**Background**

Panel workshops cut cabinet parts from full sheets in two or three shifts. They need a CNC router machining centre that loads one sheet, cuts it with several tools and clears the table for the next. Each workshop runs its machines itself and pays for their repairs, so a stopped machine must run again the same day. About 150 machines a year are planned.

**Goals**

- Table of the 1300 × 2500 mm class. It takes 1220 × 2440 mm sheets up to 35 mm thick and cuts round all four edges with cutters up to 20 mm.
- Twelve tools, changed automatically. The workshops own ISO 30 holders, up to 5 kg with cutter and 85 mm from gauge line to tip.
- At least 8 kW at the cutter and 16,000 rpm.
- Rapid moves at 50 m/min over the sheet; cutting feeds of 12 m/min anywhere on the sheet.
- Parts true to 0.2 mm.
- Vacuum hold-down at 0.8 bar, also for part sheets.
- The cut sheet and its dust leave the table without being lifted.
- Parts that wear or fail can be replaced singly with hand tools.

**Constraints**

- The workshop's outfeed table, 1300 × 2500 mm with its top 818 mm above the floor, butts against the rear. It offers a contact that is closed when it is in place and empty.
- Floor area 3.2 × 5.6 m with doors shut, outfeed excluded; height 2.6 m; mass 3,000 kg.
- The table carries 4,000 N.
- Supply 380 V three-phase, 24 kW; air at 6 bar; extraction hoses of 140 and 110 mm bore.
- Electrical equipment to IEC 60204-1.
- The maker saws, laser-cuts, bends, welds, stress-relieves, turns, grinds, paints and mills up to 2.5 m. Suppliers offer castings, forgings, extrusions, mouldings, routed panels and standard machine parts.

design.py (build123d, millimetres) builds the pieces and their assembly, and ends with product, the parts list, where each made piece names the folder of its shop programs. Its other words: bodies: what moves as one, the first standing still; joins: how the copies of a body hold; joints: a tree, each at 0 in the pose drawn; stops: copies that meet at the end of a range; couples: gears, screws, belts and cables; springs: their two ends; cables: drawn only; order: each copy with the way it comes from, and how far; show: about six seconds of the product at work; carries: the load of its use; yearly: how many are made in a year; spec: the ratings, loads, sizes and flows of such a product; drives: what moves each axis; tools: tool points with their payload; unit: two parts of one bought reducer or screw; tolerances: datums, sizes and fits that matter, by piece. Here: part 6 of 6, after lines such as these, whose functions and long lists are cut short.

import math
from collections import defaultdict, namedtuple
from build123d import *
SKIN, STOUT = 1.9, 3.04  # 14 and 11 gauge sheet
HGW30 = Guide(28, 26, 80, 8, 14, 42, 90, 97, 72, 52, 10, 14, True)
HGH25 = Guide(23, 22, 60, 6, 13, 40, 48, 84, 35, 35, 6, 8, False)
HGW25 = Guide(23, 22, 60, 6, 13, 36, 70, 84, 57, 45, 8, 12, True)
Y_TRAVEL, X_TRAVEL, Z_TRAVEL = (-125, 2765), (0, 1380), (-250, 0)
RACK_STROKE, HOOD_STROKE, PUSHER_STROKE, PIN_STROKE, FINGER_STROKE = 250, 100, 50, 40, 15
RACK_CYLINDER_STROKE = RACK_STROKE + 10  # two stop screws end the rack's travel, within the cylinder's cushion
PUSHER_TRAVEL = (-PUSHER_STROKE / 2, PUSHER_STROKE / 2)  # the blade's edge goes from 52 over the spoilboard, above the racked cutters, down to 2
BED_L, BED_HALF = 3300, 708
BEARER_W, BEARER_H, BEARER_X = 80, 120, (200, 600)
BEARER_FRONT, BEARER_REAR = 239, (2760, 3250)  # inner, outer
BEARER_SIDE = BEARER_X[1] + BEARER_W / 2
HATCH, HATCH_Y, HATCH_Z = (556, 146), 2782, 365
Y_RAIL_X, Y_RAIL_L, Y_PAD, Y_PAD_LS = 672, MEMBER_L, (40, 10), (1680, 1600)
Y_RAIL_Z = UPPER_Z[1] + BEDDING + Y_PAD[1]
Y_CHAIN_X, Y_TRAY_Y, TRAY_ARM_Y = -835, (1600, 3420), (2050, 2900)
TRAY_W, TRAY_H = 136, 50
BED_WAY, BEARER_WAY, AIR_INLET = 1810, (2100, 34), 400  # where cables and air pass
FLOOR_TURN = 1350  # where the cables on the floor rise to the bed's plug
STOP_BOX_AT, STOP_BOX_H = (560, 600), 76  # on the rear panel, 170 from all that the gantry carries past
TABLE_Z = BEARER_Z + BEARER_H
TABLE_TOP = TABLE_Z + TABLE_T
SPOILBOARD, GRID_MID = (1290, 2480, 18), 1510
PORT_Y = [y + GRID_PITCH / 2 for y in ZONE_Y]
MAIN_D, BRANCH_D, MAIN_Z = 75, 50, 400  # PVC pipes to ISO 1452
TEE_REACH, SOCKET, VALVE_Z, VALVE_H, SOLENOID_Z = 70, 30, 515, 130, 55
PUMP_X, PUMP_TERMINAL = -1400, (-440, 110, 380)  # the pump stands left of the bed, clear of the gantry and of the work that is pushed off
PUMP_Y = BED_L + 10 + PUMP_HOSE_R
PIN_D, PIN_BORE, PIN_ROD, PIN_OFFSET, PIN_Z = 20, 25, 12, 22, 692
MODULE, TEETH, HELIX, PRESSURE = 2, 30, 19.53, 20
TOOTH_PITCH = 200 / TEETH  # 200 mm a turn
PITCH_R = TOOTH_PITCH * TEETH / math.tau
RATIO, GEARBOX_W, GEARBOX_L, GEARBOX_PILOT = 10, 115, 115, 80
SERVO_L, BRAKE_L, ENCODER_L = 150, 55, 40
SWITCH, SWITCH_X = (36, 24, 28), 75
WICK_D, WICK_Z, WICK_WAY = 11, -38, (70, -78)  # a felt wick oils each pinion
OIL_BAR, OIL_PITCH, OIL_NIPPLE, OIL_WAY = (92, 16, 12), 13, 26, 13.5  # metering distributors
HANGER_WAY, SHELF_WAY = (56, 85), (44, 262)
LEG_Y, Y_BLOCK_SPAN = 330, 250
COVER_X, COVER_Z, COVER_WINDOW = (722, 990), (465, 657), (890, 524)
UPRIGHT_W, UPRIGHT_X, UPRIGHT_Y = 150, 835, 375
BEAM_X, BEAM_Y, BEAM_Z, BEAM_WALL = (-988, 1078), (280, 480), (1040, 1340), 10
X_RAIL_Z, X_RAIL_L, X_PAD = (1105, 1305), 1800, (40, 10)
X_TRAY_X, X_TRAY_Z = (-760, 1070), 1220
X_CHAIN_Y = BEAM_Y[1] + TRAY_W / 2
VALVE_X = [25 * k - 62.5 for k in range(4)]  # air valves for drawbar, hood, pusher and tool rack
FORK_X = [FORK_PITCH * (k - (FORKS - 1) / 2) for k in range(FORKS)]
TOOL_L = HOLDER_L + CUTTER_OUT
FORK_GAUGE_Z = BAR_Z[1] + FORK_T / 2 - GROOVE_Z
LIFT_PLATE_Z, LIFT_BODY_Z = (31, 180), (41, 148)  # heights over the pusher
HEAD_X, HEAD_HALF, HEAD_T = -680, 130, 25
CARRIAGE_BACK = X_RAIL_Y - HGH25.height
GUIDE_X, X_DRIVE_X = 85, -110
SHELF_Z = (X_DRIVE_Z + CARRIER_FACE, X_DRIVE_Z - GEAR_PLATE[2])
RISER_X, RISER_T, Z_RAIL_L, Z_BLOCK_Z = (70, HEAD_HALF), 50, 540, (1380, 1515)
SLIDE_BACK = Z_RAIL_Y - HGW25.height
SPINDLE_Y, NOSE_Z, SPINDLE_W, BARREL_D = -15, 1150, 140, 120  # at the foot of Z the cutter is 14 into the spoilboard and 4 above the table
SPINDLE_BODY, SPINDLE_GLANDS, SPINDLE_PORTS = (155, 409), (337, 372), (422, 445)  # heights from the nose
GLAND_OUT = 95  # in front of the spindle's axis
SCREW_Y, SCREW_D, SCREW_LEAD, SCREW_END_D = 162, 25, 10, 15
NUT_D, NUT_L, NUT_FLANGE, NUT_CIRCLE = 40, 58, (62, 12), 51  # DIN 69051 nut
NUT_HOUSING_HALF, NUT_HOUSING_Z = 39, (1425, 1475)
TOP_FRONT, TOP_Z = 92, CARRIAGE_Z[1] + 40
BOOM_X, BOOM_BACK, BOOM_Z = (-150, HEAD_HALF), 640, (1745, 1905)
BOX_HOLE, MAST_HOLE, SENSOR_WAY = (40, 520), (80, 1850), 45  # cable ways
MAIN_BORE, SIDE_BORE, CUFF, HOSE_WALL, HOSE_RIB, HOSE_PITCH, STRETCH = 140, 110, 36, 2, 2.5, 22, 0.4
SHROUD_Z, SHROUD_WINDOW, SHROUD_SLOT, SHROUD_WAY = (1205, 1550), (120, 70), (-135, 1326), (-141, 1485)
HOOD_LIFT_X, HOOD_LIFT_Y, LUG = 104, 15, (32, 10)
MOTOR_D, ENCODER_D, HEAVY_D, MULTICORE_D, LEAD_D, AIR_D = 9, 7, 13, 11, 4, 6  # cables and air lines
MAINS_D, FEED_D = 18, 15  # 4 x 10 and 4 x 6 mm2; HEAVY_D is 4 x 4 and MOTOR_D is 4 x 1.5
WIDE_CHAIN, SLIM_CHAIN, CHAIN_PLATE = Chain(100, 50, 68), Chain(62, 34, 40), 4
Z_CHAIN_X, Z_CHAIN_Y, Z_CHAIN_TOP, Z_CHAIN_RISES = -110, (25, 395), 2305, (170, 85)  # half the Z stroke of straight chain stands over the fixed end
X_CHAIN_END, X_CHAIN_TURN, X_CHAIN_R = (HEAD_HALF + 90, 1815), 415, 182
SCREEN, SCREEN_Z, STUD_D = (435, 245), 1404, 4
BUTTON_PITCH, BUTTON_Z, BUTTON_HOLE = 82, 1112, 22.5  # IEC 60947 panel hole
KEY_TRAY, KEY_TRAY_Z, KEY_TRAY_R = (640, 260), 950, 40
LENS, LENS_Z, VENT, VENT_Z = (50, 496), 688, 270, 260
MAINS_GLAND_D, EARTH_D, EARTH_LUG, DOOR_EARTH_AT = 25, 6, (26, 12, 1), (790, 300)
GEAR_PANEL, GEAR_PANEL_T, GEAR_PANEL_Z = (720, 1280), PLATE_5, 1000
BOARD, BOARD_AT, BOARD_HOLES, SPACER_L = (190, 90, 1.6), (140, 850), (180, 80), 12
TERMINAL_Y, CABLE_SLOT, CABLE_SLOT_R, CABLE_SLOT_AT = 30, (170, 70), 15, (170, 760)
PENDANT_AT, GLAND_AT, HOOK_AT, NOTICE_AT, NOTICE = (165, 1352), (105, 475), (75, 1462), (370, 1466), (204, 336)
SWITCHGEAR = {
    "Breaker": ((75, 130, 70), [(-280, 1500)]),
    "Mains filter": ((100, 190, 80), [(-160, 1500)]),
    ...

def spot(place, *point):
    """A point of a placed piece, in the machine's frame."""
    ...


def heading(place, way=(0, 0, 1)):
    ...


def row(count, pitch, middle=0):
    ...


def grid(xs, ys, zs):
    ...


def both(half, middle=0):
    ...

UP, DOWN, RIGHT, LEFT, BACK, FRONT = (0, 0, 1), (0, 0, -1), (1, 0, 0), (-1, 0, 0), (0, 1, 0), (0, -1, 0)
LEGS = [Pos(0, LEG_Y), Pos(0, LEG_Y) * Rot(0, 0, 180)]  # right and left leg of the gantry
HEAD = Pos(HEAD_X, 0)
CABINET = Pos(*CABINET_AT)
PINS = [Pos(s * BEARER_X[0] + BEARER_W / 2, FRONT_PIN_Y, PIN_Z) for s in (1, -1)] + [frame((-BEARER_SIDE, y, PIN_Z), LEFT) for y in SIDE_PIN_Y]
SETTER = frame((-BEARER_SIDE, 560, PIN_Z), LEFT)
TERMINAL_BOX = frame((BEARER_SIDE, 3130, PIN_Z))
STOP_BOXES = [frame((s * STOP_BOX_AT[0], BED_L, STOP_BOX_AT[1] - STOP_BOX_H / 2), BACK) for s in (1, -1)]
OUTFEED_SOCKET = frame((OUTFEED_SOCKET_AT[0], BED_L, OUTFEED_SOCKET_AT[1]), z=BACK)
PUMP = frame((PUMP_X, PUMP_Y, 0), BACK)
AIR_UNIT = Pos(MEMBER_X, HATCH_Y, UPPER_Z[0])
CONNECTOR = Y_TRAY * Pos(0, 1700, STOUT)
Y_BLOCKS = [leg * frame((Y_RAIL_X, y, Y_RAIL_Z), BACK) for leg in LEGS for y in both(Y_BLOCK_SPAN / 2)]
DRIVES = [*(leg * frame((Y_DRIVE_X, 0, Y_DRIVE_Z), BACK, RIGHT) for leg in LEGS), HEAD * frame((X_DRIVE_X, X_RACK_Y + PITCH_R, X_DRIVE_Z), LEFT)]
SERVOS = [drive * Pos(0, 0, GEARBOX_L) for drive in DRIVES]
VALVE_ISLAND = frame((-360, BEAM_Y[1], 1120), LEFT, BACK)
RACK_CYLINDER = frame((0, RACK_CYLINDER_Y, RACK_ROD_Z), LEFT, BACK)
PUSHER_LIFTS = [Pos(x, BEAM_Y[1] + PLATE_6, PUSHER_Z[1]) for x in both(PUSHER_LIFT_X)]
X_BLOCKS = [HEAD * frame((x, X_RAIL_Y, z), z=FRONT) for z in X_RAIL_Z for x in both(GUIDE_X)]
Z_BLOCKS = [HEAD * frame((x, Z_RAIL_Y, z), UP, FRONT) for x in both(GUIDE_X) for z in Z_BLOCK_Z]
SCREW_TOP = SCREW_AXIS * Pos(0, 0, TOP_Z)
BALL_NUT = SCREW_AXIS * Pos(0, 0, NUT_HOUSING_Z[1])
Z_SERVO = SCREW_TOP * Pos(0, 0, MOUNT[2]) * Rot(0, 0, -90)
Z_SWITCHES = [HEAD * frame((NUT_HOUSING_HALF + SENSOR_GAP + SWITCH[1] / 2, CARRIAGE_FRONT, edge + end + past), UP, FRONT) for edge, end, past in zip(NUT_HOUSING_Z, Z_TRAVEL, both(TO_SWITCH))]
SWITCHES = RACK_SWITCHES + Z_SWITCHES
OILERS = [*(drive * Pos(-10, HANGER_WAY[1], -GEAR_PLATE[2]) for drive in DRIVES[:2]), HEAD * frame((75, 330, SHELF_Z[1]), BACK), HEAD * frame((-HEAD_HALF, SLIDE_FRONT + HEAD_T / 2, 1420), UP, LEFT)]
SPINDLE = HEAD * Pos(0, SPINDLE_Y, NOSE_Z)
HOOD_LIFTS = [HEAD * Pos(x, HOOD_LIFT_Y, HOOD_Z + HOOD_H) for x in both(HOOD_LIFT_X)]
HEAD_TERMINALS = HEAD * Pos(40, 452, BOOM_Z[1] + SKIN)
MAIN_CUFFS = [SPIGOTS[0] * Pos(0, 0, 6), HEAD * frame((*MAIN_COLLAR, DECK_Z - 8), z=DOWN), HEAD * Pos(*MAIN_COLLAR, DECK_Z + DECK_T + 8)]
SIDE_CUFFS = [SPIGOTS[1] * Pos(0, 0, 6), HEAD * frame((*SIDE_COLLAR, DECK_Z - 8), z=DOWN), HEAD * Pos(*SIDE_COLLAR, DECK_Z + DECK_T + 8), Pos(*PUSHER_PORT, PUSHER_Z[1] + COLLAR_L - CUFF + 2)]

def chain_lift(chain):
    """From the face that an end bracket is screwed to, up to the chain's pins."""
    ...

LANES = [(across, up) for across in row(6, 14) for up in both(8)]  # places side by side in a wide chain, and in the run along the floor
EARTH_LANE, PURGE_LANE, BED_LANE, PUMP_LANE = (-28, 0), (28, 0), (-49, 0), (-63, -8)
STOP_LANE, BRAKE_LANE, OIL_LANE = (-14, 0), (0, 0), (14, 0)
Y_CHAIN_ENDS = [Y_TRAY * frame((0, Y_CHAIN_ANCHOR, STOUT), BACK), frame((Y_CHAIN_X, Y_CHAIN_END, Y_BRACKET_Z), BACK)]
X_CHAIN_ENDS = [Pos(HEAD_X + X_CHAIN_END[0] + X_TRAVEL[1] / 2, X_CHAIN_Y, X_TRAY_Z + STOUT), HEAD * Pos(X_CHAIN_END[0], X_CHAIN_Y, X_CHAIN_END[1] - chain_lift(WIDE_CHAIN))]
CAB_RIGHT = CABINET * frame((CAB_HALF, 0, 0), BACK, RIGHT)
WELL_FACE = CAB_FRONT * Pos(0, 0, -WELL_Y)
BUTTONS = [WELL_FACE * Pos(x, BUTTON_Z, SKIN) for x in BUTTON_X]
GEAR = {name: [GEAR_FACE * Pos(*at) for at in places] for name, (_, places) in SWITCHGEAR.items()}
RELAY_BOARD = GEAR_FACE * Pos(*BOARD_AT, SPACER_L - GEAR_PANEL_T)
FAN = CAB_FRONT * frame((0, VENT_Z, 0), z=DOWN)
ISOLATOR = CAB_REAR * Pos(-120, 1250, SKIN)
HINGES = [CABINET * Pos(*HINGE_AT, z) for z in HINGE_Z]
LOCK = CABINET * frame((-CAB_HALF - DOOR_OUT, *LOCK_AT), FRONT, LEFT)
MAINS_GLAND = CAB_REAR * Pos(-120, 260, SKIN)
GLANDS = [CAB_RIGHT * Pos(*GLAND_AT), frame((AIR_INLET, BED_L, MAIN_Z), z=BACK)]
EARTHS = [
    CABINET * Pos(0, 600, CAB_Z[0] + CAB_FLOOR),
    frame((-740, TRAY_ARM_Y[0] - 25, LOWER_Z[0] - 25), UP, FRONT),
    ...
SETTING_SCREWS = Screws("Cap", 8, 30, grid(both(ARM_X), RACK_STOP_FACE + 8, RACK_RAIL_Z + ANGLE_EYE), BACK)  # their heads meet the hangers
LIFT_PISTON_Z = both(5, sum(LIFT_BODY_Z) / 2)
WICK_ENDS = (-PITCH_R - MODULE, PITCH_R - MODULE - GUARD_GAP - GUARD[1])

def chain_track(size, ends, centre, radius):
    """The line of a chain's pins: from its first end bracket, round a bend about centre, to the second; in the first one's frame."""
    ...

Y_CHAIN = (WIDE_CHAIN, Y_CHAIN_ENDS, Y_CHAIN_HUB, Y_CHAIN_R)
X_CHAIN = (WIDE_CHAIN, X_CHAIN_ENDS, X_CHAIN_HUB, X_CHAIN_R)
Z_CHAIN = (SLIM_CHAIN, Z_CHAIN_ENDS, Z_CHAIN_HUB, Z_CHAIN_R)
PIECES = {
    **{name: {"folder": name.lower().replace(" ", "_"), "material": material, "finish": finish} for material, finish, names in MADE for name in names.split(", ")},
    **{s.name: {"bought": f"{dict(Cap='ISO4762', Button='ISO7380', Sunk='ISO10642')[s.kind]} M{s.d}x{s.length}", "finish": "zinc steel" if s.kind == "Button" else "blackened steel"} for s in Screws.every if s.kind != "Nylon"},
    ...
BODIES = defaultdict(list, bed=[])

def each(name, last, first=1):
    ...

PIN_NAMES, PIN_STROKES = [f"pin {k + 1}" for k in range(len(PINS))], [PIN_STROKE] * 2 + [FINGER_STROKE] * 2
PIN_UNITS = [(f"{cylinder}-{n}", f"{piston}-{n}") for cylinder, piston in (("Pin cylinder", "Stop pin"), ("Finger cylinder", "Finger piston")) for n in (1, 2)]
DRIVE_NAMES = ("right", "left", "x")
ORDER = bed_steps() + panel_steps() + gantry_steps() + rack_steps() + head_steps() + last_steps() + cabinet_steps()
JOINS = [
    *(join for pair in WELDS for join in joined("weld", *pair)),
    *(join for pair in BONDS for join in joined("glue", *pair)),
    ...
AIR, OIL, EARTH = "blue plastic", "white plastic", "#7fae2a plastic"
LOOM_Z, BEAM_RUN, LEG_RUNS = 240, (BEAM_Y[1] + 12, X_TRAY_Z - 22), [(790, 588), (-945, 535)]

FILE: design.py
KEYBOARD_LEAD = [(-30, KEY_TRAY_Z + STOUT, -60), (-30, KEY_TRAY_Z + 40, -60), (-20, KEY_TRAY_Z + 40, 6), (-5, 820, 6), (55, 680, 6), (65, 540, 20), (GLAND_AT[0] - 10, GLAND_AT[1] + 4, 27)]


def cable(d, *runs, finish="black rubber"):
    """A cable along straight runs of (body, points), bent at four diameters where there is room."""
    bodies, points = zip(*[(body, Vector(p)) for body, run in runs for p in run])
    legs = [b - a for a, b in zip(points, points[1:])]
    rooms = [leg.length * (0.95 if k in (0, len(legs) - 1) else 0.49) for k, leg in enumerate(legs)]
    ways = [leg.normalized() for leg in legs]
    through = [(bodies[0], points[0], ways[0])]
    for k, (before, after) in enumerate(zip(ways, ways[1:]), 1):
        back = min(4 * d * max(math.tan(math.radians(before.get_angle(after) / 2)), 0.5), *rooms[k - 1 : k + 1])
        if before.get_angle(after) > 0.1 or len({*bodies[k - 1 : k + 2]}) > 1:
            through += [(bodies[k], points[k] - before * back, before), (bodies[k], points[k] + after * back, after)]
    through.append((bodies[-1], points[-1], ways[-1]))
    return {"d": d, "finish": finish, "through": [[body, [round(v, 1) for v in at], [round(v, 3) for v in way]] for body, at, way in through]}


def lane(course, across, up):
    """Points along a chain, from its first end to its second."""
    track, home = chain_track(*course), course[1][0]
    middles = [track @ (k / 24) + Vector(UP).cross(track % (k / 24)) * up for k in range(25)]
    return [spot(home, p.X, across, p.Y) for p in middles]


def terminal(name, side, k=0, x=0):
    """A terminal on the upper (1) or lower (-1) ledge of a piece of switchgear, and the point of the loom before it."""
    (_, height, depth), _ = SWITCHGEAR[name]
    return [spot(GEAR[name][k], x, side * (height / 2 - 8), z) for z in (0.7 * depth, LOOM_Z)]


def board_terminal(x, side):
    return [spot(RELAY_BOARD, x, side * TERMINAL_Y, z) for z in (BOARD[2], LOOM_Z + GEAR_PANEL_T - SPACER_L)]


def link(d, start, end, **look):
    return cable(d, ("bed", start + end[::-1]), **look)


def behind(place, depth, *at):
    """The back of a part in one of the cabinet's walls, and a point further in."""
    return [spot(place, *(at or (0, 0)), z) for z in (depth, depth + math.copysign(60, depth))]


def cabinet_cables():
    inlet, switch = MAINS_GLAND, behind(ISOLATOR, -60)
    branches = ("Servo breaker", "Spindle breaker", "Motor protector", "Control breaker")
    screen, fan = behind(WELL_FACE, -45, 0, SCREEN_Z), behind(FAN, 70, 0, VENT / 2 + 12)
    buttons = [link(LEAD_D, [*behind(place, -45), spot(WELL_FACE, 0, BUTTON_Z + 5 * k, -160)], terminal("Controller", 1, x=14 * k) if k else terminal("Safety relay", 1, x=-21)) for k, place in enumerate(BUTTONS)]
    return [
        cable(MAINS_D, ("bed", [spot(inlet, 390, -250, 110), spot(inlet, 0, -250, 110), spot(inlet, 0, 0, 110), spot(inlet, 0, 0, -140), spot(ISOLATOR, 0, 0, -140), switch[0]])),
        link(MAINS_D, switch, terminal("Breaker", 1)),
        link(MAINS_D, terminal("Breaker", -1), terminal("Mains filter", -1)),
        *(link(MAINS_D, terminal("Mains filter", 1, x=14 * (k - 1)), terminal(name, 1)) for k, name in enumerate(branches)),
        *(link(d, terminal(name, -1), terminal("Contactor", 1, k)) for k, (name, d) in enumerate(zip(branches, (HEAVY_D, FEED_D, HEAVY_D)))),
        link(ENCODER_D, terminal(branches[3], -1), terminal("Power supply", 1)),
        *(link(MOTOR_D, terminal("Contactor", -1), terminal("Servo drive", 1, k, -14)) for k in range(4)),
        *(link(ENCODER_D, terminal("Controller", 1, x=14 * k - 98), terminal("Servo drive", 1, k, 14)) for k in range(4)),
        link(FEED_D, terminal("Contactor", -1, 1), terminal("Inverter", 1)),
        link(MOTOR_D, terminal("Inverter", -1, x=56), terminal("Braking resistor", 1)),
        link(ENCODER_D, terminal("Controller", 1, x=98), terminal("Inverter", -1, x=-56)),
        link(ENCODER_D, terminal("Power supply", -1), terminal("Terminal rail", 1, x=140)),
        *(link(LEAD_D, terminal("Terminal rail", 1, x=14 * k), load) for k, load in enumerate([terminal("Controller", -1), terminal("Safety relay", -1, x=-21), screen, fan])),
        *(link(ENCODER_D, terminal("Terminal rail", 1, x=70 + 14 * k), load) for k, load in enumerate([board_terminal(76, 1), terminal("Signal rail", -1, x=140)])),
        link(MULTICORE_D, terminal("Signal rail", 1, x=-140), terminal("Controller", -1, x=-42)),
        *(link(MULTICORE_D, terminal("Signal rail", 1, x=at), board_terminal(x, -1)) for at, x in ((112, -50), (126, 20))),
        link(LEAD_D, board_terminal(46, -1), terminal("Contactor", -1, 2, 14)),
        *(link(ENCODER_D, terminal("Controller", -1, x=at), board_terminal(x, 1)) for at, x in ((70, -45), (84, 20))),
        link(ENCODER_D, terminal("Controller", 1, x=-28), behind(WELL_FACE, -45, 40, SCREEN_Z)),
        link(ENCODER_D, [spot(GLANDS[0], 0, 0, z) for z in (0, -LOOM_Z - 35)], terminal("Controller", -1, x=42)),
        cable(LEAD_D, ("bed", [spot(CAB_RIGHT, *at) for at in KEYBOARD_LEAD])),
        *buttons,
    ]


def safety_cables():
    """All that the safety relay reads and switches, but for the console's button."""
    loop, feedback = (terminal("Safety relay", 1, x=x) for x in (-7, 14))
    instant, short, long = (terminal("Safety relay", -1, x=x) for x in (-7, 7, 21))
    return [
        to_plug(ENCODER_D, loop, *STOP_LANE),
        *(link(LEAD_D, feedback, terminal("Contactor", 1, k, 14)) for k in (0, 1)),
        *(link(LEAD_D, instant, end) for end in (terminal("Controller", 1, x=84), board_terminal(68, -1), terminal("Signal rail", 1, x=140))),
        *(link(LEAD_D, contacts, terminal("Servo drive", 1, k, x)) for k in range(4) for contacts, x in ((instant, 0), (short, 28))),
        *(link(LEAD_D, contacts, terminal("Inverter", 1, x=x)) for contacts, x in ((instant, -56), (long, 56))),
        *(link(LEAD_D, contacts, terminal("Contactor", -1, k, 14)) for k, contacts in enumerate((short, long))),
        link(LEAD_D, short, terminal("Brake relay", 1)),
        link(LEAD_D, terminal("Servo drive", -1, 3, 28), terminal("Brake relay", 1)),
        link(LEAD_D, terminal("Inverter", -1, x=-28), board_terminal(58, -1)),
    ]


def to_floor(start, across, up):
    """From the loom down through the cabinet's floor."""
    x, y = CABLE_SLOT_AT[0] - across, CABLE_SLOT_AT[1] + up
    return [*start, spot(CABINET, x - 70, y, 620), spot(CABINET, x, y, 280), spot(CABINET, x, y, 16 + up)]


def to_plug(d, start, across, up, **look):
    run, z = to_floor(start, across, up), chain_lift(WIDE_CHAIN) + up
    turn = (Y_CHAIN_X - across, FLOOR_TURN, run[-1].Z)
    return cable(d, ("bed", [*run, run[-1] + (0, 200, 0), turn, spot(CONNECTOR, -across, -160, z), spot(CONNECTOR, -across, -60, z)]), **look)


def to_gantry(across, up, start=None):
    """From the bed's socket through the Y chain, and up behind the left upright."""
    links = lane(Y_CHAIN, across, up)
    start = start or [spot(CONNECTOR, -across, 40, chain_lift(WIDE_CHAIN) + up)]
    return [("bed", [*start, links[0]]), ("gantry", [*links[1:], *((links[-1].X, BEAM_RUN[0] + 8 - up, z) for z in (links[-1].Z, 880))])]


def to_head(across, up, start=None):
    """Along the tray and through the X chain, into the boom."""
    links = lane(X_CHAIN, across, up)
    start = start or [(Y_CHAIN_X - up, links[0].Y, z) for z in (1120, links[0].Z)]
    return [("gantry", [*start, links[0]]), ("carriage", links[1:])]


def in_boom(x, across, up):
    return spot(HEAD, x, X_CHAIN_Y + across, X_CHAIN_END[1] - up)


def to_slide(start, across, up, *end):
    """From under the boom through the Z chain, down to the slide."""
    links = lane(Z_CHAIN, across, up)[::-1]
    return [("carriage", [*start, (links[0].X, links[0].Y, start[-1].Z), *links[:-1]]), ("slide", [links[-1], links[-1] - (0, 0, 135), *end])]


def along_beam(start, end, k):
    """Behind the beam, under the tray."""
    return [(x, BEAM_RUN[0] + 10 * k, BEAM_RUN[1]) for x in (start, end)]


def head_terminal(k):
    """From a terminal in the junction box, down through its floor."""
    x = 12 * k - 54
    return [spot(HEAD_TERMINALS, x, y, z) for y, z in ((0, 45), (0, 100), (80, 100), (80, -45))]

def island_port(valve, port, side=-1):
    """One of a valve's two outlets, and a point before it."""
    return [spot(VALVE_ISLAND, both(5, VALVE_X[valve])[port], side * y, 48) for y in (55, 85)]


def servo_cables():
    cables = []
    for n, (d, reach) in enumerate(((MOTOR_D, 112), (ENCODER_D, 123))):
        def socket(place, length=SERVO_L):
            return [spot(place, 0, y, length + 40 * n - 20) for y in (reach, 80)]

        right, left, x, z = (LANES[2 * k + n] for k in (0, 5, 1, 2))
        a, b, c, e = *map(socket, SERVOS), socket(Z_SERVO, SERVO_L + BRAKE_L)
        drops = [[(at, y + 10 * n, 880), (at, y + 10 * n, end[0].Z), (end[0].X, y + 10 * n, end[0].Z), *end] for (at, y), end in zip(LEG_RUNS, (a, b))]
        level = X_CHAIN_END[1] - x[1]
        cables += [to_plug(d, terminal("Servo drive", -1, k, 28 * n - 14), *place) for k, place in enumerate((right, left, x, z))]
        cables += [
            cable(d, *to_gantry(*right), ("gantry", [*along_beam(Y_CHAIN_X - right[0], LEG_RUNS[0][0], n), *drops[0]])),
            cable(d, *to_gantry(*left), ("gantry", drops[1])),
            cable(d, *to_gantry(*x), *to_head(*x), ("carriage", [in_boom(X_DRIVE_X + 50, *x), (c[0].X, c[0].Y, level - 30), *c])),
            cable(d, *to_gantry(*z), *to_head(*z), ("carriage", [in_boom(MAST_HOLE[0], *z), spot(HEAD, MAST_HOLE[0], 290, MAST_HOLE[1] - z[1]), (e[0].X, e[0].Y, MAST_HOLE[1] - z[1]), *e])),
        ]
    brake = [spot(Z_SERVO, 0, y, SERVO_L + BRAKE_L - 28) for y in (100, 80)]
    way = [in_boom(MAST_HOLE[0] - 16, *BRAKE_LANE), spot(HEAD, MAST_HOLE[0] - 16, 290, MAST_HOLE[1]), (brake[0].X, brake[0].Y + 16, MAST_HOLE[1]), *brake]
    return [*cables, to_plug(LEAD_D, terminal("Brake relay", -1), *BRAKE_LANE), cable(LEAD_D, *to_gantry(*BRAKE_LANE), *to_head(*BRAKE_LANE), ("carriage", way))]


def head_cables():
    power, signals = LANES[6], LANES[8]
    box = [[spot(SPINDLE, x, -GLAND_OUT, z) for x in (-112, -62)] for z in SPINDLE_GLANDS]
    cables = [
        to_plug(HEAVY_D, terminal("Inverter", -1), *power),
        cable(HEAVY_D, *to_gantry(*power), *to_head(*power), *to_slide([in_boom(Z_CHAIN_X, *power)], 14, 0, *box[0])),
        to_plug(MULTICORE_D, terminal("Signal rail", -1, x=-112), *signals),
        cable(MULTICORE_D, *to_gantry(*signals), *to_head(*signals), ("carriage", [in_boom(70, *signals), *head_terminal(7)[2::-1]])),
        cable(ENCODER_D, *to_slide(head_terminal(0), 2, 0, *box[1])),
    ]
    leads = [[spot(place, 0, 0, 14) + (0, y, 0) for y in (SWITCH[1] / 2, 110)] for place in SWITCHES[4:6]]
    cables.append(cable(LEAD_D, ("carriage", [spot(place, s * SWITCH[0] / 2, 0, 4) for place, s in zip(Z_SWITCHES, (1, -1))])))
    leads.append([spot(Z_SWITCHES[1], x, 0, z) for x, z in ((SWITCH[0] / 2, 14), (SENSOR_WAY, 14), (SENSOR_WAY, -60))])
    cables += [cable(LEAD_D, ("carriage", [*lead, (lead[-1].X, lead[-1].Y, TOP_Z), spot(HEAD, BOX_HOLE[0], lead[-1].Y, BOOM_Z[0]), *head_terminal(2 + k)[::-1]])) for k, lead in enumerate(leads)]
    # Air: the drawbar's release, then both ends of the left hood cylinder, which is piped to the right one
    release, purge = (("slide", [spot(SPINDLE, x, 0, z) for x in (-90, -62)]) for z in SPINDLE_PORTS)
    ports = [release] + [("hood", [spot(HOOD_LIFTS[0], -6, -y, height) for y, height in ((out, 290), (out, z), (18, z))]) for out, z in ((44, 140), (52, 20))]
    valves = (island_port(0, 0), island_port(1, 0), island_port(1, 1))
    for port, valve, wide, slim in zip(ports, valves, (LANES[0], LANES[10], LANES[11]), ((-17, 4), (-9, 4), (-9, -4))):
        x, tray = valve[0].X, spot(X_CHAIN_ENDS[0], 0, wide[0], chain_lift(WIDE_CHAIN) + wide[1])
        over = [(x, BEAM_Y[1] + TRAY_W + 12, z) for z in (valve[1].Z, X_TRAY_Z + 85)]
        cables.append(cable(AIR_D, *to_head(*wide, [*valve, *over, (x + 60, tray.Y, X_TRAY_Z + 85), (x + 160, tray.Y, tray.Z)]), *to_slide([in_boom(Z_CHAIN_X, *wide)], *slim), port, finish=AIR))
    # Dry air, taken off ahead of the oiler, purges the spindle's nose and cleans its taper
    dry = into_y_chain([spot(AIR_UNIT, x, 20, -30) for x in (-27, -100)], PURGE_LANE, 3)
    cables.append(cable(AIR_D, *to_gantry(*PURGE_LANE, dry), *to_head(*LANES[9]), *to_slide([in_boom(Z_CHAIN_X, *LANES[9])], -17, -4), purge, finish=AIR))
    for z, level, out in zip((140, 20), both(-5, SHROUD_WAY[1]), (38, 46)):
        ends = [[spot(lift, 0, y, height) for y, height in ((-18, z), (-out, z), (-out, 190))] for lift in HOOD_LIFTS]
        across = [spot(HEAD, x, SHROUD_WAY[0], level) for x in both(HOOD_LIFT_X)]
        cables.append(cable(AIR_D, ("hood", ends[0]), ("slide", across), ("hood", ends[1][::-1]), finish="white plastic"))
    return cables


def gantry_cables():
    inputs = [[spot(VALVE_ISLAND, s * x, y, 18) for x in (78, 125)] for s, y in ((1, -20), (-1, 20), (1, 20), (-1, 0))]
    supply = [spot(VALVE_ISLAND, x, 0, 18) for x in (160, 78)]
    air = into_y_chain([spot(AIR_UNIT, 0, y, -40) for y in (-75, -140)], LANES[7], 0)
    cables = [
        to_plug(MULTICORE_D, terminal("Signal rail", -1, x=-28), *LANES[9]),
        cable(MULTICORE_D, *to_gantry(*LANES[9]), ("gantry", [(Y_CHAIN_X - LANES[9][0], inputs[0][0].Y, inputs[0][0].Z), inputs[0][0]])),
        cable(10, *to_gantry(*LANES[7], air), ("gantry", [(Y_CHAIN_X - LANES[7][0], supply[0].Y, supply[0].Z), supply[1]]), finish=AIR),
        cable(LEAD_D, ("gantry", [*inputs[3], *along_beam(inputs[3][1].X, UPRIGHT_X - 55, 4), (UPRIGHT_X - 55, BEAM_RUN[0] + 40, 790)])),
    ]
    for k, s in enumerate((1, -1)):
        front, rear = sorted((spot(place, 0, 0, 14) for place in SWITCHES[2 * k : 2 * k + 2]), key=lambda p: p.Y)
        window = [(s * COVER_WINDOW[0], y, COVER_WINDOW[1]) for y in (rear.Y + 55, 535)]
        rise = [*((LEG_RUNS[k][0] + 10, LEG_RUNS[k][1], z) for z in (COVER_WINDOW[1], 880)), *along_beam(LEG_RUNS[k][0] + 10, inputs[k + 1][1].X, 2), *inputs[k + 1][::-1]]
        cables += [
            cable(LEAD_D, ("gantry", [p - (0, 0, drop) for p, drop in ((front, SWITCH[1] / 2), (front, 60), (rear, 60), (rear, SWITCH[1] / 2))])),
            cable(LEAD_D, ("gantry", [rear + (0, SWITCH[0] / 2, 0), rear + (0, 55, 0), *window, *rise])),
            cable(AIR_D, ("gantry", [*island_port(3, k), *(spot(RACK_CYLINDER, 0, y, 14 + (RACK_CYLINDER_STROKE + 66) * k) + (0, 70 * (y > 30 and not k), 0) for y in (48, 23.5))]), finish=AIR),
        ]
        for n, z in enumerate((LIFT_BODY_Z[0] + 20, LIFT_BODY_Z[1] - 20)):
            port, valve = [spot(PUSHER_LIFTS[k], 20 * n - 10, y, z) for y in (100, 42)], island_port(2, n, 1)
            cables.append(cable(AIR_D, ("gantry", [*valve, (port[0].X, port[0].Y, valve[1].Z), *port]), finish=AIR))
    return cables


def oil_lines():
    """From the pump to the four distributors, and from them to the twelve blocks, the ball nut and the three wicks."""
    def outlet(k, n, rise=16):
        return [spot(OILERS[k], row(5, OIL_PITCH)[n], 0, z) for z in (OIL_NIPPLE, OIL_NIPPLE + rise)]

    def inlet(k, side):
        return [spot(OILERS[k], 0, side * (OIL_BAR[1] / 2 + y), OIL_BAR[2] / 2) for y in (16, 0)]

    def to_wick(k, level):
        x, y = WICK_WAY
        return [spot(DRIVES[k], *at) for at in ((x, y, level), (x, y, WICK_Z), (0, y, WICK_Z), (0, WICK_ENDS[1], WICK_Z))]

    def on_head(*points):
        return [spot(HEAD, *at) for at in points]

    lines, top = [], [(UPRIGHT_X + x, BEAM_RUN[0] + 30, 790) for x in (-45, -38)]
    for k, s in enumerate((1, -1)):
        port, window = inlet(k, 1), [(s * (COVER_WINDOW[0] - 12), y, COVER_WINDOW[1] + 12) for y in (545, 470)]
        start = [(window[0][0], 545, 680)] if s > 0 else [top[0], *along_beam(top[0][0], -765, 3), (-765, 545, window[0][2])]
        lines += [[("gantry", [*start, *window, port[0] + (s * 60, 0, 0), *port])], [("gantry", [*outlet(k, 4, 12), spot(DRIVES[k], WICK_WAY[0], 70, 28), *to_wick(k, 28)])]]
        for n, end in enumerate(both((Y_BLOCK_SPAN - HGW30.length) / 2)):
            y, z = HANGER_WAY[0] + 5 * n - 2.5, Y_RAIL_Z + 34
            way = [spot(DRIVES[k], y, HANGER_WAY[1], out) for out in (40 - 6 * n, -45)]
            lines.append([("gantry", [*outlet(k, 2 + n, 24 - 6 * n), *way, *(spot(LEGS[k], *at) for at in ((BED_HALF, y, z), (Y_RAIL_X, y, z), (Y_RAIL_X, end, z)))])])
    tray = [top[1], *along_beam(top[1][0], Y_CHAIN_X + 30, 5), (Y_CHAIN_X + 30, X_CHAIN_Y + OIL_LANE[0], X_TRAY_Z + STOUT + chain_lift(WIDE_CHAIN))]
    down, up, last = inlet(2, -1), inlet(2, 1)[::-1], inlet(3, -1)
    lines.append([*to_head(*OIL_LANE, tray), ("carriage", [in_boom(100, *OIL_LANE), down[0] + (0, 0, 200), *down])])
    lines.append(to_slide([*up, up[1] + (0, 0, 340), spot(HEAD, Z_CHAIN_X, up[1].Y, X_CHAIN_END[1])], 3, 8, last[0] + (0, 0, 90), *last))
    lines.append([("carriage", [*outlet(2, 4, 32), spot(DRIVES[2], -160, WICK_WAY[1], 48), *to_wick(2, 48)])])
    for n, (s, k, _) in enumerate(grid((-1, 1), (0, 1), 0)):
        x, y, gap = SHELF_WAY[0] + 2.2 * s, SHELF_WAY[1] + 4.4 * k - 2.2, CARRIAGE_BACK + 7
        way = on_head((x, y, SHELF_Z[1] + 42 + 5 * n), (x, y, SHELF_Z[0] - 16), *((s * (18 + 8 * k), gap, z) for z in (BEAM_Z[1], X_RAIL_Z[k])), (s * (GUIDE_X - HGH25.length / 2), gap, X_RAIL_Z[k]))
        lines.append([("carriage", [*outlet(2, n, 16 + 5 * n), *way])])
        gap, end = SLIDE_BACK + 7, Z_BLOCK_Z[k] + (0.5 - k) * HGW25.length
        level, round_nut = end + (1 - 2 * k) * (17 + 3 * s), NUT_HOUSING_Z[k] + 16 * k - 8
        over = [(x, gap, z) for x, z in ((-45, level), (-45, round_nut), (45, round_nut), (45, level))] * (s > 0)
        lines.append([("slide", [*outlet(3, (0, 4, 1, 3)[n]), *on_head((-HEAD_HALF - OIL_NIPPLE - 16, gap, level), *over, (s * GUIDE_X, gap, level), (s * GUIDE_X, gap, end))])])
    level, flange = sum(Z_BLOCK_Z) / 2, [spot(BALL_NUT * Rot(0, 0, 202.5), NUT_FLANGE[0] / 2 + out, 0, NUT_FLANGE[1] / 2) for out in (18, 0)]
    lines.append([("slide", [*outlet(3, 2), *on_head(*((x, SLIDE_BACK + 7, level) for x in (-HEAD_HALF - OIL_NIPPLE - 16, -55))), flange[0] - (0, 0, 30), *flange])])
    return [cable(LEAD_D, *runs, finish=OIL) for runs in lines]


def to_tray(x, y, z, k):
    """From inside the bed, under its left side and up beside the Y tray."""
    way, outside = BED_WAY + 3 * k, Y_CHAIN_X + TRAY_W / 2 + 25
    return [(x, y, z), (x, way, z), (x, way, 60), (outside, way, 60), (outside, way, 245)]


def into_y_chain(run, place, k):
    """An air line from inside the bed to its place in the Y chain."""
    entry = spot(Y_CHAIN_ENDS[0], -100, place[0], chain_lift(WIDE_CHAIN) + place[1])
    return [*run, *to_tray(440, run[-1].Y, run[-1].Z, k), entry + (0, -50, 75), entry]


def earth_wires():
    floor, bed, beam, mast, door = ([spot(place, EARTH_LUG[0] + x, 0, z) for x, z in ((0, 3.5), (18, 3.5), (36, 40))] for place in EARTHS)
    bar = [terminal("Terminal rail", 1, x=-140 + 14 * k) for k in range(5)]
    socket = [spot(CONNECTOR, 48, y, z) for y, z in ((40, 20), (90, 20), (130, 90))]
    return [
        link(ENCODER_D, [spot(MAINS_GLAND, 0, 0, z) for z in (-40, -200)], bar[0], finish=EARTH),
        link(EARTH_D, bar[1], terminal("Mains filter", -1, x=28), finish=EARTH),
        link(EARTH_D, bar[2], floor, finish=EARTH),
        cable(EARTH_D, ("bed", [*bar[3], spot(CABINET, -150, DOOR_EARTH_AT[0], 150)]), ("door", door[::-1]), finish=EARTH),
        to_plug(EARTH_D, bar[4], *EARTH_LANE, finish=EARTH),
        link(EARTH_D, [*socket, (bed[2].X, socket[2].Y + 60, socket[2].Z)], bed, finish=EARTH),
        cable(EARTH_D, *to_gantry(*EARTH_LANE), ("gantry", beam[::-1]), finish=EARTH),
        cable(EARTH_D, ("gantry", beam), *to_head(*LANES[1]), ("carriage", [in_boom(0, *LANES[1]), *mast[::-1]]), finish=EARTH),
    ]


def bed_cables():
    def to_socket(k, run, d=LEAD_D):
        pin = [spot(CONNECTOR, 9 * k - 45, y, z) for y, z in ((75, 112), (75, 52), (40, 52))]
        return cable(d, ("bed", [*run, *to_tray(run[-1].X, run[-1].Y, 440, k - 10), *pin]))

    def in_bearer(place, z=0):
        """From a fitting on an outer bearer, along inside it, and out through its inner wall."""
        s, y = math.copysign(1, place.position.X), place.position.Y
        return [Vector(s * x, at, PIN_Z + BEARER_WAY[1] + z) for x, at in ((BEARER_SIDE, y), (BEARER_X[1], y), (BEARER_X[1], BEARER_WAY[0]), (470, BEARER_WAY[0]))]

    valves = [[Vector(x, y, VALVE_Z + SOLENOID_Z) for x in (125, 150 + 6 * k)] for k, y in enumerate(PORT_Y)]
    runs = [*valves, in_bearer(SETTER), in_bearer(TERMINAL_BOX), [spot(AIR_UNIT, x, 0, -75) for x in (-27, -150)], [spot(AIR_UNIT, x, 48, -55) for x in (-50, -156)], behind(OUTFEED_SOCKET, -20)]
    stops = [[spot(box, x, 0, STOP_BOX_H / 2) for x in (0, BEARER_REAR[1] + 5 - BED_L)] for box in STOP_BOXES]
    inlets = [in_bearer(TERMINAL_BOX, z)[1::-1] for z in both(4)]  # reached through the bearer's open end
    pins = [[spot(pin, PIN_OFFSET, 0, 10) + (0, y, 0) for y in (20, 140)] for pin in PINS[:2]] + [in_bearer(pin, z) for pin, z in zip(PINS[2:], both(4))]
    outlet = [spot(AIR_UNIT, x, -40, -30) for x in (-130, -27)]
    floor = to_floor(terminal("Contactor", -1, 2), *PUMP_LANE)
    motor = [spot(PUMP * Pos(*PUMP_TERMINAL), 0, y, 0) for y in (-180, 0)]
    # The pump's cable runs under the bed, out of the aisle, and comes out beside the hose
    under_bed = [(Y_CHAIN_X - PUMP_LANE[0], FLOOR_TURN), (-440, FLOOR_TURN + 100), *((x, PUMP_Y - MAIN_D) for x in (-440, motor[0].X)), (motor[0].X, motor[0].Y)]
    return [
        to_plug(MULTICORE_D, terminal("Signal rail", -1, x=56), *BED_LANE),
        *(to_socket(k, run) for k, run in enumerate(runs)),
        *(cable(LEAD_D, ("bed", [*stop, *((inlet[0].X - 8 * k, stop[1].Y, z) for z in (stop[1].Z, inlet[0].Z)), *inlet])) for k, (stop, inlet) in enumerate(zip(stops, inlets))),
        *(cable(LEAD_D, ("bed", [*run, (run[-1].X, run[-1].Y, 470), (run[-1].X, outlet[0].Y, 470), (outlet[0].X - 60, outlet[0].Y, 470), *outlet]), finish=AIR) for run in pins),
        cable(12, ("bed", [(AIR_INLET, BED_L + 80, MAIN_Z), (AIR_INLET, HATCH_Y + 240, MAIN_Z), *(spot(AIR_UNIT, 0, y, -40) for y in (150, 75))]), finish=AIR),
        cable(HEAVY_D, ("bed", [*floor, floor[-1] + (0, 200, 0), *((x, y, floor[-1].Z) for x, y in under_bed), *motor])),
    ]


# ================================================================ motion
def joint(name, kind, on, moves, at, axis, limits=None, **more):
    return {"name": name, "type": kind, "on": on, "moves": moves, "at": list(at), "axis": list(axis), **({"range": list(limits)} if limits else {}), **more}


def air_force(bore, rod_d, count=1):
    """Newtons at 0.6 MPa on the piston, less its rod."""
    return round(0.6 * count * math.pi / 4 * (bore**2 - rod_d**2))


SERVO_RATED, SERVO_PEAK, SERVO_RPM, EFFICIENCY = 4.8, 14, 3000, 0.92
NEWTONS_A_NM = {"rack": 1000 * RATIO * EFFICIENCY / PITCH_R, "screw": 1000 * math.tau * 0.9 / SCREW_LEAD}
RACK_SPEED, DEGREES_A_MM = SERVO_RPM / 60 / RATIO * TEETH * TOOTH_PITCH, 360 / (TEETH * TOOTH_PITCH)
CARRIERS, AXES, RACKS, SENSES = ("gantry", "gantry", "carriage"), "yyx", ("Y rack-1", "Y rack-2", "X rack-1"), (1, -1, -1)
PIN_SPRING = 35  # newtons
CUT_Z = TABLE_TOP + SPOILBOARD[2] + 0.1 - (NOSE_Z - TOOL_L)  # the tip is down at the spoilboard


def servo_drive(name, by, kind, speed, motors=1, **more):
    return {"joint": name, "by": by, "rated": round(motors * SERVO_RATED * NEWTONS_A_NM[kind]), "peak": round(motors * SERVO_PEAK * NEWTONS_A_NM[kind]), "speed": speed, **more}


def air_drive(name, by, force, speed):
    return {"joint": name, "by": by, "rated": force, "peak": force, "speed": speed}


product = {
    "name": "CNC router machining centre with an in-line tool rack",
    "yearly": 150,
    "pieces": PIECES,
    "bodies": dict(BODIES),
    "joins": JOINS,
    "tolerances": {"together": [["Block plate", "Foot flange"], ["Top flange", "Beam seat"]]},
    "joints": [
        joint("y", "slide", "bed", "gantry", Y_BLOCKS[0].position, BACK, Y_TRAVEL),
        joint("x", "slide", "gantry", "carriage", X_BLOCKS[0].position, RIGHT, X_TRAVEL),
        joint("z", "slide", "carriage", "slide", Z_BLOCKS[0].position, UP, Z_TRAVEL),
        joint("spindle", "hinge", "slide", "spindle", SPINDLE.position, DOWN),
        joint("z screw", "hinge", "carriage", "z screw", SCREW_TOP.position, UP),
        *(joint(f"{name} {part}", "hinge", body, f"{name} {part}", place.position, heading(place)) for name, body, place in zip(DRIVE_NAMES, CARRIERS, DRIVES) for part in ("pinion", "rotor")),
        joint("tool rack", "slide", "gantry", "tool rack", RACK_CYLINDER.position, FRONT, (0, RACK_STROKE)),
        joint("hood", "slide", "slide", "hood", HOOD_LIFTS[0].position, UP, (0, HOOD_STROKE)),
        joint("pusher", "slide", "gantry", "pusher", spot(PUSHER_LIFTS[0], 0, 21, LIFT_PISTON_Z[0]), DOWN, PUSHER_TRAVEL),
        *(joint(name, "slide", "bed", name, spot(pin, PIN_OFFSET, 0, 40), UP, (0, stroke)) for name, pin, stroke in zip(PIN_NAMES, PINS, PIN_STROKES)),
        joint("door", "hinge", "bed", "door", HINGES[0].position, DOWN, (0, 185), after={"lock": 90}, holds_by="hand"),
        joint("lock", "hinge", "door", "lock", LOCK.position, heading(LOCK), (0, 90), holds_by=["Lock body-1", "Lock key-1"]),  # by the lock's own spring detent
    ],
    "stops": [{"joint": "tool rack", "at": RACK_STROKE, "between": [screw, hanger]} for screw, hanger in zip(SETTING_SCREWS.copies(0), each("Rack hanger", 2))],
    "couples": [
        *({"follows": f"{name} pinion", "drive": axis, "ratio": sense * DEGREES_A_MM, "between": [f"Pinion-{n}", rack], "unit": True}
          for n, (name, axis, rack, sense) in enumerate(zip(DRIVE_NAMES, AXES, RACKS, SENSES), 1)),
        *({"follows": f"{name} rotor", "drive": f"{name} pinion", "ratio": RATIO, "between": [f"Gearbox input-{n}", f"Gearbox output-{n}"], "unit": True} for n, name in enumerate(DRIVE_NAMES, 1)),
        {"follows": "z screw", "drive": "z", "ratio": -360 / SCREW_LEAD, "between": ["Ball screw-1", "Ball nut-1"], "unit": True},
    ],
    "drives": [
        servo_drive("y", ["Servo-1", "Servo rotor-1"], "rack", RACK_SPEED, motors=2),  # Servo-2 on the left leg runs in step and gives half of this force
        servo_drive("x", ["Servo-3", "Servo rotor-3"], "rack", RACK_SPEED),
        servo_drive("z", ["Z servo-1", "Z servo rotor-1"], "screw", 333, brake=True),
        {"joint": "spindle", "by": ["Spindle-1", "Spindle shaft-1"], "rated": 4.8, "peak": 7, "speed": 18000 * 6},
        air_drive("tool rack", ["Rack cylinder-1", "Rack piston-1"], air_force(32, 12), 250),
        air_drive("hood", ["Hood piston-1", "Hood cylinder-1"], air_force(25, 12, 2), 100),  # two cylinders on one valve
        air_drive("pusher", ["Pusher cylinder-1", "Pusher piston-1"], air_force(25, 12, 2), 50),  # two cylinders on one valve
        *(air_drive(name, list(unit), air_force(PIN_BORE, 0) - PIN_SPRING, 100) for name, unit in zip(PIN_NAMES, PIN_UNITS)),
    ],
    "tools": [{"on": "Cutter-1", "at": list(spot(SPINDLE, 0, 0, -TOOL_L)), "payload_kg": 5}],  # the heaviest holder with its cutter, an estimate
    # A hood hose is a soft wire coil in a folding skin; it stays shorter than its free length through the whole of Z, and carries nothing
    "springs": [{"copy": name, "from": ["carriage", list(cuffs[1].position)], "to": ["hood", list(spot(cuffs[0], 0, 0, CUFF))]} for name, cuffs in (("Main hood hose-1", MAIN_CUFFS), ("Side hood hose-1", SIDE_CUFFS))],
    # Rails
    #   380 V 3~, 41 A at full load: mains cord, isolator, 50 A breaker, filter and the feeds of the four branch breakers, all in 4 x 10.
    #     16 A breaker, 4 x 4, contactor 1, 4 x 1.5 to each servo drive (3 A in, 5.4 A out). 32 A breaker, contactor 2 and inverter (25 A), in 4 x 6.
    #     Motor protector, contactor 3 and vacuum pump (15 A), in 4 x 4. 6 A breaker, 24 V supply.
    #   Earth: from the mains cord to the terminal rail; a wire of its own to filter, cabinet, door, bed, beam and head, and a core in every motor cable.
    #   24 V 15 A, of which 11 are drawn: power supply, fused terminals; for controller, screen, filter fan, relay board (fused 6.3 A),
    #     safety relay (with two contactor coils, dump valve and Z brake) and signal rail (spindle fan 1.7 A, oil pump 0.8 A, all sensors).
    #   5 V 0.2 A: from each servo drive for its encoder, and from the controller for the pendant.
    # Loads and sensors; the vacuum pump has a cable of its own, and all else goes by the bed's plug and socket
    #   Y servos: drives 1 and 2, a 4 x 1.5 motor cable and an encoder cable each, through the Y chain.
    #   X servo: drive 3, the same two cables through the Y and X chains. Z servo: drive 4, likewise.
    #   Z brake: 24 V through the safety relay and the brake relay, which drive 4 pulls in; a lead of its own through the Y and X chains.
    #   Spindle: inverter, 4 x 4 screened cable through all three chains.
    #   Three multicores end on the signal rail, which joins their cores to steady 24 V, the controller's inputs and the relay board's outputs:
    #     from the head terminals: X and Z sensors and, through the Z chain, the spindle's fan, thermal switch and tool sensors;
    #     from the valve island: air valves, reed switches, Y sensors and the oil pump, which times itself;
    #     from the bed: zone valves, stop pin valve, dump valve, pressure switch, tool setter and outfeed socket.
    #   Outfeed socket: 24 V through the outfeed's contact, closed while it is in place and empty, to a controller input that releases the pusher's stroke.
    # Emergency stop
    #   The console's button and the two on the rear panel (by the terminal box and a cable of their own) lie in series in the safety relay's two channels.
    #   At once it opens the stop inputs of controller, servo drives and inverter, which brake; it cuts the air valves' 24 V, and the dump valve vents the air.
    #   After 0.5 s it opens both safe-torque-off channels of the servo drives, drops contactor 1 and lets the Z brake fall in; after 6 s the inverter's, and contactor 2.
    #   It resets only if both contactors' mirror contacts have closed. The vacuum stays on and holds the work.
    #   The drawbar's valve gets current only through the inverter's standstill contact.
    # The reed switches' leads run with their air lines and aren't drawn, nor is the edge trim in the cable windows
    "cables": cabinet_cables() + safety_cables() + servo_cables() + head_cables() + gantry_cables() + bed_cables() + oil_lines() + earth_wires(),
    "order": ORDER,
    "show": [
        {"move": {"y": 350, "x": FORK_X[1] - HEAD_X, "hood": HOOD_STROKE, "z": FORK_GAUGE_Z - NOSE_Z, "pusher": PUSHER_TRAVEL[0], **dict(zip(PIN_NAMES, PIN_STROKES))}, "seconds": 1},
        {"move": {"tool rack": RACK_STROKE - 25, **dict.fromkeys(PIN_NAMES, 0)}, "seconds": 1},
        {"move": {"tool rack": 0}, "seconds": 1},
        {"move": {"hood": 0, "z": CUT_Z, "spindle": 720}, "seconds": 1},
        {"move": {"x": 600, "spindle": 2160}, "seconds": 1.2},
        {"move": {"y": 900, "spindle": 3600}, "seconds": 1.2},
        {"move": {"x": FORK_X[1] - HEAD_X, "spindle": 5040}, "seconds": 1.2},
        {"move": {"y": 350, "spindle": 6480}, "seconds": 1.2},
        {"move": {"y": Y_TRAVEL[0], "z": 0}, "seconds": 1.2},
        {"move": {"pusher": PUSHER_TRAVEL[1]}, "seconds": 1.6},
        {"move": {"y": Y_TRAVEL[1], "x": 0}, "seconds": 4.4},
        {"move": {"pusher": 0}, "seconds": 0.8},
    ],
    "carries": [{"on": ["Spoilboard-1"], "newtons": 4000}],
    "spec": {
        "grams": 2700000, "volts": 380, "watts": 24000,
        "flows": [{"of": "air", "bar": 0.8, "in": [0, PORT_Y[-1], TABLE_Z], "out": list(spot(PUMP, 0, -SOCKET, MAIN_Z)), "bore": 40}],  # hold-down vacuum
    },
}
